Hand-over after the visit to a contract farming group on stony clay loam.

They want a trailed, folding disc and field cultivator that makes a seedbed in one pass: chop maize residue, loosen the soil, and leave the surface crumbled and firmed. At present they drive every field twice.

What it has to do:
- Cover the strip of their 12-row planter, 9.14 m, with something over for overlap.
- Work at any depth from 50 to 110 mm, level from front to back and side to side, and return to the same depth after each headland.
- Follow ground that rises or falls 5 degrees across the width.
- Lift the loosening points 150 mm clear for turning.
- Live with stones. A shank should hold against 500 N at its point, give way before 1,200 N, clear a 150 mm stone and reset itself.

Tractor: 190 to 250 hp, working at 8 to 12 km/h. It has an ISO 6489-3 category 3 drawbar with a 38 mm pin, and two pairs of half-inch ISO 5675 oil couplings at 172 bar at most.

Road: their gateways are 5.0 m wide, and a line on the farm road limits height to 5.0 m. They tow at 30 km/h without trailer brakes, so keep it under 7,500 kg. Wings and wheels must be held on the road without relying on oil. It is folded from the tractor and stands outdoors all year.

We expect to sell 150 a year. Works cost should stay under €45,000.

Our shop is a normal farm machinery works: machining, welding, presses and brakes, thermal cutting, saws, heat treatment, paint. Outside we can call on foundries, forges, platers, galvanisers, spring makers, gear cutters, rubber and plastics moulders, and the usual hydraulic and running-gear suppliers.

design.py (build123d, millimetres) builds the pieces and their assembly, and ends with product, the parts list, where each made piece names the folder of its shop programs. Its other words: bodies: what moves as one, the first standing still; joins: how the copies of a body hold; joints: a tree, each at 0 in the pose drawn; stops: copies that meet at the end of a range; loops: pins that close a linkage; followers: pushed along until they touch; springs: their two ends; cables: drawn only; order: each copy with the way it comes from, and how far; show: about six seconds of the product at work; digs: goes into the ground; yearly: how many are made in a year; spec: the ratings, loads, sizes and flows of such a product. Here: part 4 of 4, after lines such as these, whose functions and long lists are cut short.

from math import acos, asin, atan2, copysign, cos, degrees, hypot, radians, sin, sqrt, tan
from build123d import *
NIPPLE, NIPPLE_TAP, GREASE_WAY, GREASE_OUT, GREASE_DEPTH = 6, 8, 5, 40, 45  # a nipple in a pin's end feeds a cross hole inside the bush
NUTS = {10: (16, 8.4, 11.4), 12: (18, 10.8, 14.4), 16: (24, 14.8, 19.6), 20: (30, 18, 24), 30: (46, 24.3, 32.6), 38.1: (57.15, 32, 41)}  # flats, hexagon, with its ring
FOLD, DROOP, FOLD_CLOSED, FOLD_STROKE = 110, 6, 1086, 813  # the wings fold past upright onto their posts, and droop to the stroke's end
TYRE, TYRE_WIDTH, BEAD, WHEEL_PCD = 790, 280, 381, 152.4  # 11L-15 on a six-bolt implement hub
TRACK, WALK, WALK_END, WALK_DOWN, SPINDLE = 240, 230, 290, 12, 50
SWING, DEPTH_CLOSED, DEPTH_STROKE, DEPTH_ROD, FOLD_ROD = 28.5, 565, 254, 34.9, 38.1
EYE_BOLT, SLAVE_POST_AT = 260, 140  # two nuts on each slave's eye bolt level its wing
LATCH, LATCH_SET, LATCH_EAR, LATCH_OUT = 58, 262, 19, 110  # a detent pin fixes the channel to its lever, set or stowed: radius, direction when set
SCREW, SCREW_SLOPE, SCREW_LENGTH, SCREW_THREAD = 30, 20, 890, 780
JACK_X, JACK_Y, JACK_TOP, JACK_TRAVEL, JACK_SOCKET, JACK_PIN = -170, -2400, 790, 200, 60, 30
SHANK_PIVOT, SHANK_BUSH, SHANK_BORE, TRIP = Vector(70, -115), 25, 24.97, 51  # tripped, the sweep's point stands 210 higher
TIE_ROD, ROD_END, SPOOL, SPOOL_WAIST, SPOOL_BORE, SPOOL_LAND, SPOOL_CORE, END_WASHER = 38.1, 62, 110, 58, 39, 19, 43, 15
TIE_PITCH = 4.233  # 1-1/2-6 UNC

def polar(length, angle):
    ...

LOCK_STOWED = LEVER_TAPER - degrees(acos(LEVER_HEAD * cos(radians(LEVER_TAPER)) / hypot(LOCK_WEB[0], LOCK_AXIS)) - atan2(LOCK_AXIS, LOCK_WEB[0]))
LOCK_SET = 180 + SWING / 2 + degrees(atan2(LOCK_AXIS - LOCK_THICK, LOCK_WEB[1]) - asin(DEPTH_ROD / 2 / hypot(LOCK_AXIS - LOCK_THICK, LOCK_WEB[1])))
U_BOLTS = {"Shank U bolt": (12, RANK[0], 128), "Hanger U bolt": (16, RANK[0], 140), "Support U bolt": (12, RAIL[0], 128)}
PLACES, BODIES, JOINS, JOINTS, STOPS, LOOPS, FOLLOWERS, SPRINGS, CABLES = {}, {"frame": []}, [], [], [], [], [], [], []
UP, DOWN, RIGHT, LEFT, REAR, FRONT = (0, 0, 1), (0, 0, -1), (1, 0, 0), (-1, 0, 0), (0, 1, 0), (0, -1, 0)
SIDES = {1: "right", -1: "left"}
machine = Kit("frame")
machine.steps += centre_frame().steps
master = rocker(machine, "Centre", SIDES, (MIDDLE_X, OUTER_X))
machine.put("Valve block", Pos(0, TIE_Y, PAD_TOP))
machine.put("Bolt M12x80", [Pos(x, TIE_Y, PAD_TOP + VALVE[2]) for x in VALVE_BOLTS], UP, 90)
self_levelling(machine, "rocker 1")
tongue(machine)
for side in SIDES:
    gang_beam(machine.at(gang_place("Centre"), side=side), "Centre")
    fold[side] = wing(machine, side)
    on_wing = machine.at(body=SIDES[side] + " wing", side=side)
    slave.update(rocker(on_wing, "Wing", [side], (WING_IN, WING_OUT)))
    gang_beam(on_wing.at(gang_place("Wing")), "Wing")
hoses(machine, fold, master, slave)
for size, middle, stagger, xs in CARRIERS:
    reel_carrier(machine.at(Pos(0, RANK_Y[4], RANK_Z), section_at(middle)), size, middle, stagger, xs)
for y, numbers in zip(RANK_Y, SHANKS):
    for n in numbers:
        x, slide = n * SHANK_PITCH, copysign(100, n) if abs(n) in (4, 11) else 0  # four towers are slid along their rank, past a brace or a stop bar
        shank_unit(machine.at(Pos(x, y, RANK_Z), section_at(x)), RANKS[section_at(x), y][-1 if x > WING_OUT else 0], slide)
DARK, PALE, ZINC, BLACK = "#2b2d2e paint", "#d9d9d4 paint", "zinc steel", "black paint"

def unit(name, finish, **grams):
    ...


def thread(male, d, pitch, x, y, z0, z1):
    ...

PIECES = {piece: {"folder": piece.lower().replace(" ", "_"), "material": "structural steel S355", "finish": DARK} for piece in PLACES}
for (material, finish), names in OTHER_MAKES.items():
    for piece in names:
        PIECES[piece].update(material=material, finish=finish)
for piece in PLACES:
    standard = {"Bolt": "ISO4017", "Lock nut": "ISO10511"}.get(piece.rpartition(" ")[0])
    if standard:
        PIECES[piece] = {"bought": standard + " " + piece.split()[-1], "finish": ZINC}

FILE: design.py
PIECES |= {
    **unit("tie-rod hydraulic cylinder 4 x 10 in, rephasing, 172 bar", DARK, Master_barrel=16000, Master_rod=7500),
    **unit("tie-rod hydraulic cylinder 3-3/4 x 10 in, rephasing, 172 bar", DARK, Slave_barrel=15000, Slave_rod=7000),
    **unit("tie-rod hydraulic cylinder 4 x 32 in with restrictor, 172 bar", DARK, Fold_barrel=28000, Fold_rod=13000),
    **unit("stub axle with six-bolt hub on taper roller bearings, 1600 kg", PALE, Spindle=4200, Hub=8000),
    **unit("implement wheel 11L-15, load range F, on a 15 x 8 rim, 1650 kg at 40 km/h", PALE, Rim=11000, Tyre=17000),
    **unit("side-wind implement jack, 2200 kg", PALE, Jack_body=4000, Jack_leg=3000, Jack_crank=600),
    **unit("sealed oval flanged bearing unit, 1-1/2 in bore, bolts 144 apart", BLACK, Gang_bearing=1300, Gang_bearing_ring=300),
    **unit("sealed oval flanged bearing unit, 25 bore with grub screws, bolts 99 apart", BLACK, Reel_bearing=500, Reel_bearing_ring=120),
    **unit("hydraulic manifold with tees, and a relief valve set to 97 bar in the unfolding line", DARK, Valve_block=8000),
    **unit("depth-stop valve with sprung plunger and free reverse flow, 172 bar", ZINC, Depth_valve=2800, Plunger=40),
    **unit("quick coupler tip ISO 5675, 1/2 in", ZINC, Coupler=150),
    **unit("external circlip 32 x 1.5", "blackened steel", Circlip=4),
    **unit("external circlip 25 x 1.2", "blackened steel", Small_circlip=2),
    **unit("detent pin with knob, 16 x 75 grip", ZINC, Lock_pin=210),
    **unit("detent pin with knob, 16 x 83 grip", ZINC, Latch_pin=225),
    **unit("detent pin with knob, 16 x 60 grip", ZINC, Jack_pin=190),
    **unit("slotted spring pin ISO 8752 16 x 90", "blackened steel", Spindle_pin=85),
    **unit("slotted spring pin ISO 8752 6 x 50", "blackened steel", Stop_pin=7),
    **unit("self-lubricating steel-backed bush 16 x 25 x 75", ZINC, Shank_bush=170),
    **unit("straight cone-head grease nipple, M6 x 1", ZINC, Grease_nipple=3),
    **unit("weld-on pipe cap for 114.3 tube", DARK, Spring_cap=700),
    **unit("eye bolt M30 x 260 with a 25 mm eye, class 8.8", ZINC, Eye_bolt=1600),
    **unit("square-neck plough bolt M10 x 70, class 8.8", ZINC, Plough_bolt=55),
    **unit("nylon-insert hexagon nut M30, class 8, ISO 7040", ZINC, Levelling_nut=240),
    **unit("nylon-insert hexagon nut 1-1/2-6 UNC, grade 5", ZINC, Gang_nut=480),
}
for piece, (d, span, length) in U_BOLTS.items():
    PIECES |= unit(f"square U-bolt M{d} for {span} mm tube, legs {length}, class 8.8", ZINC, **{piece: round(0.0062 * d * d * (2 * length + span))})
    PIECES[piece]["threads"] = [thread(True, d, 1.75 if d == 12 else 2, 0, k * ((span + d) / 2 + 1), length, length - 40) for k in (1, -1)]
for piece in ("Master rod", "Slave rod", "Fold rod"):
    PIECES[piece]["finish"] = "chrome"
PIECES["Grommet"] = {"bought": "rubber grommet for a 28 mm hole in 6 mm plate, bore 20", "material": "rubber EPDM", "finish": "black rubber", "grams": 6}
PIECES["Tyre"].update(material="rubber NR", finish="black rubber")
PIECES["Hub"]["threads"] = [thread(False, 14, 2, *tuple(polar(WHEEL_PCD / 2, 60 * k))[:2], TRACK, TRACK - 14) for k in range(6)]
PIECES["Plough bolt"]["threads"] = [thread(True, 10, 1.5, 0, 0, -70, -40)]
PIECES["Grease nipple"]["threads"] = [thread(True, NIPPLE, 1, 0, 0, -5.5, 0)]
PIECES["Eye bolt"]["threads"] = [thread(True, SCREW, 3.5, 0, 0, EYE_BOLT, 45)]
PIECES["Spring cap"]["material"] = "mild steel S235"
PIECES["Levelling nut"]["threads"] = [thread(False, SCREW, 3.5, 0, 0, 0, NUTS[SCREW][1])]
PIECES["Gang nut"]["threads"] = [thread(False, TIE_ROD, TIE_PITCH, 0, 0, 0, NUTS[TIE_ROD][1])]


def every(word, value):
    return {body: value for body in BODIES if body.rpartition(" ")[0] == word}


WINGS = [name + " wing" for name in SIDES.values()]
product = {  # folded, it is parked hitched or on the level: unhitched on a slope of over 6 degrees, it sits back on its reels
    "name": "Folding disc and field cultivator",
    "yearly": 150,
    "pieces": PIECES,
    "bodies": BODIES,
    "joins": JOINS,
    "joints": JOINTS,
    "stops": STOPS,
    "loops": LOOPS,
    "followers": FOLLOWERS,
    "springs": SPRINGS,
    "cables": CABLES,
    "order": machine.steps,
    "digs": [f"{piece}-{k + 1}" for piece in ("Disc", "Sweep", "Shank", "Plough bolt", "Lock nut M10") for k in range(len(PLACES[piece]))],
    "spec": {"grams": 6450000,
             "work": [{"drive": "master rod 1", "by": "fluid", "out": "rocker 1", "travel": SWING, "rated": 139000},  # 172 bar on the piston
                      {"drive": "fold rod 1", "by": "fluid", "out": "right wing", "travel": FOLD, "rated": 120000}],  # 172 bar on its rod side
             "loads": [{"on": "Clevis jaw-1", "newtons": 25000, "way": FRONT}, {"on": "Clevis jaw-2", "newtons": 25000, "way": FRONT},
                       {"on": "Sweep-1", "newtons": 1200, "way": REAR}]},
    "show": [{"move": {**every("rocker", SWING), **every("trunnion", 0), "jack leg": JACK_TRAVEL}, "seconds": 0.8},
             {"move": {**every("gang", 360), **every("reel", 360), **every("wheel", 240), **every("shank", TRIP)}, "seconds": 1.4},
             {"move": {**every("shank", 0), **every("rocker", 0), **every("trunnion", 0), **every("latch pin", LATCH_OUT), "jack leg": 0}, "seconds": 0.8},
             {"move": every("road lock", LOCK_SET - LOCK_STOWED), "seconds": 0.5},
             {"move": {**dict.fromkeys(WINGS, FOLD), **every("rod pin", 0), **every("latch pin", 0)}, "seconds": 1.8},
             {"move": {**dict.fromkeys(WINGS, 0), **every("rod pin", 0)}, "seconds": 1.2}],
}
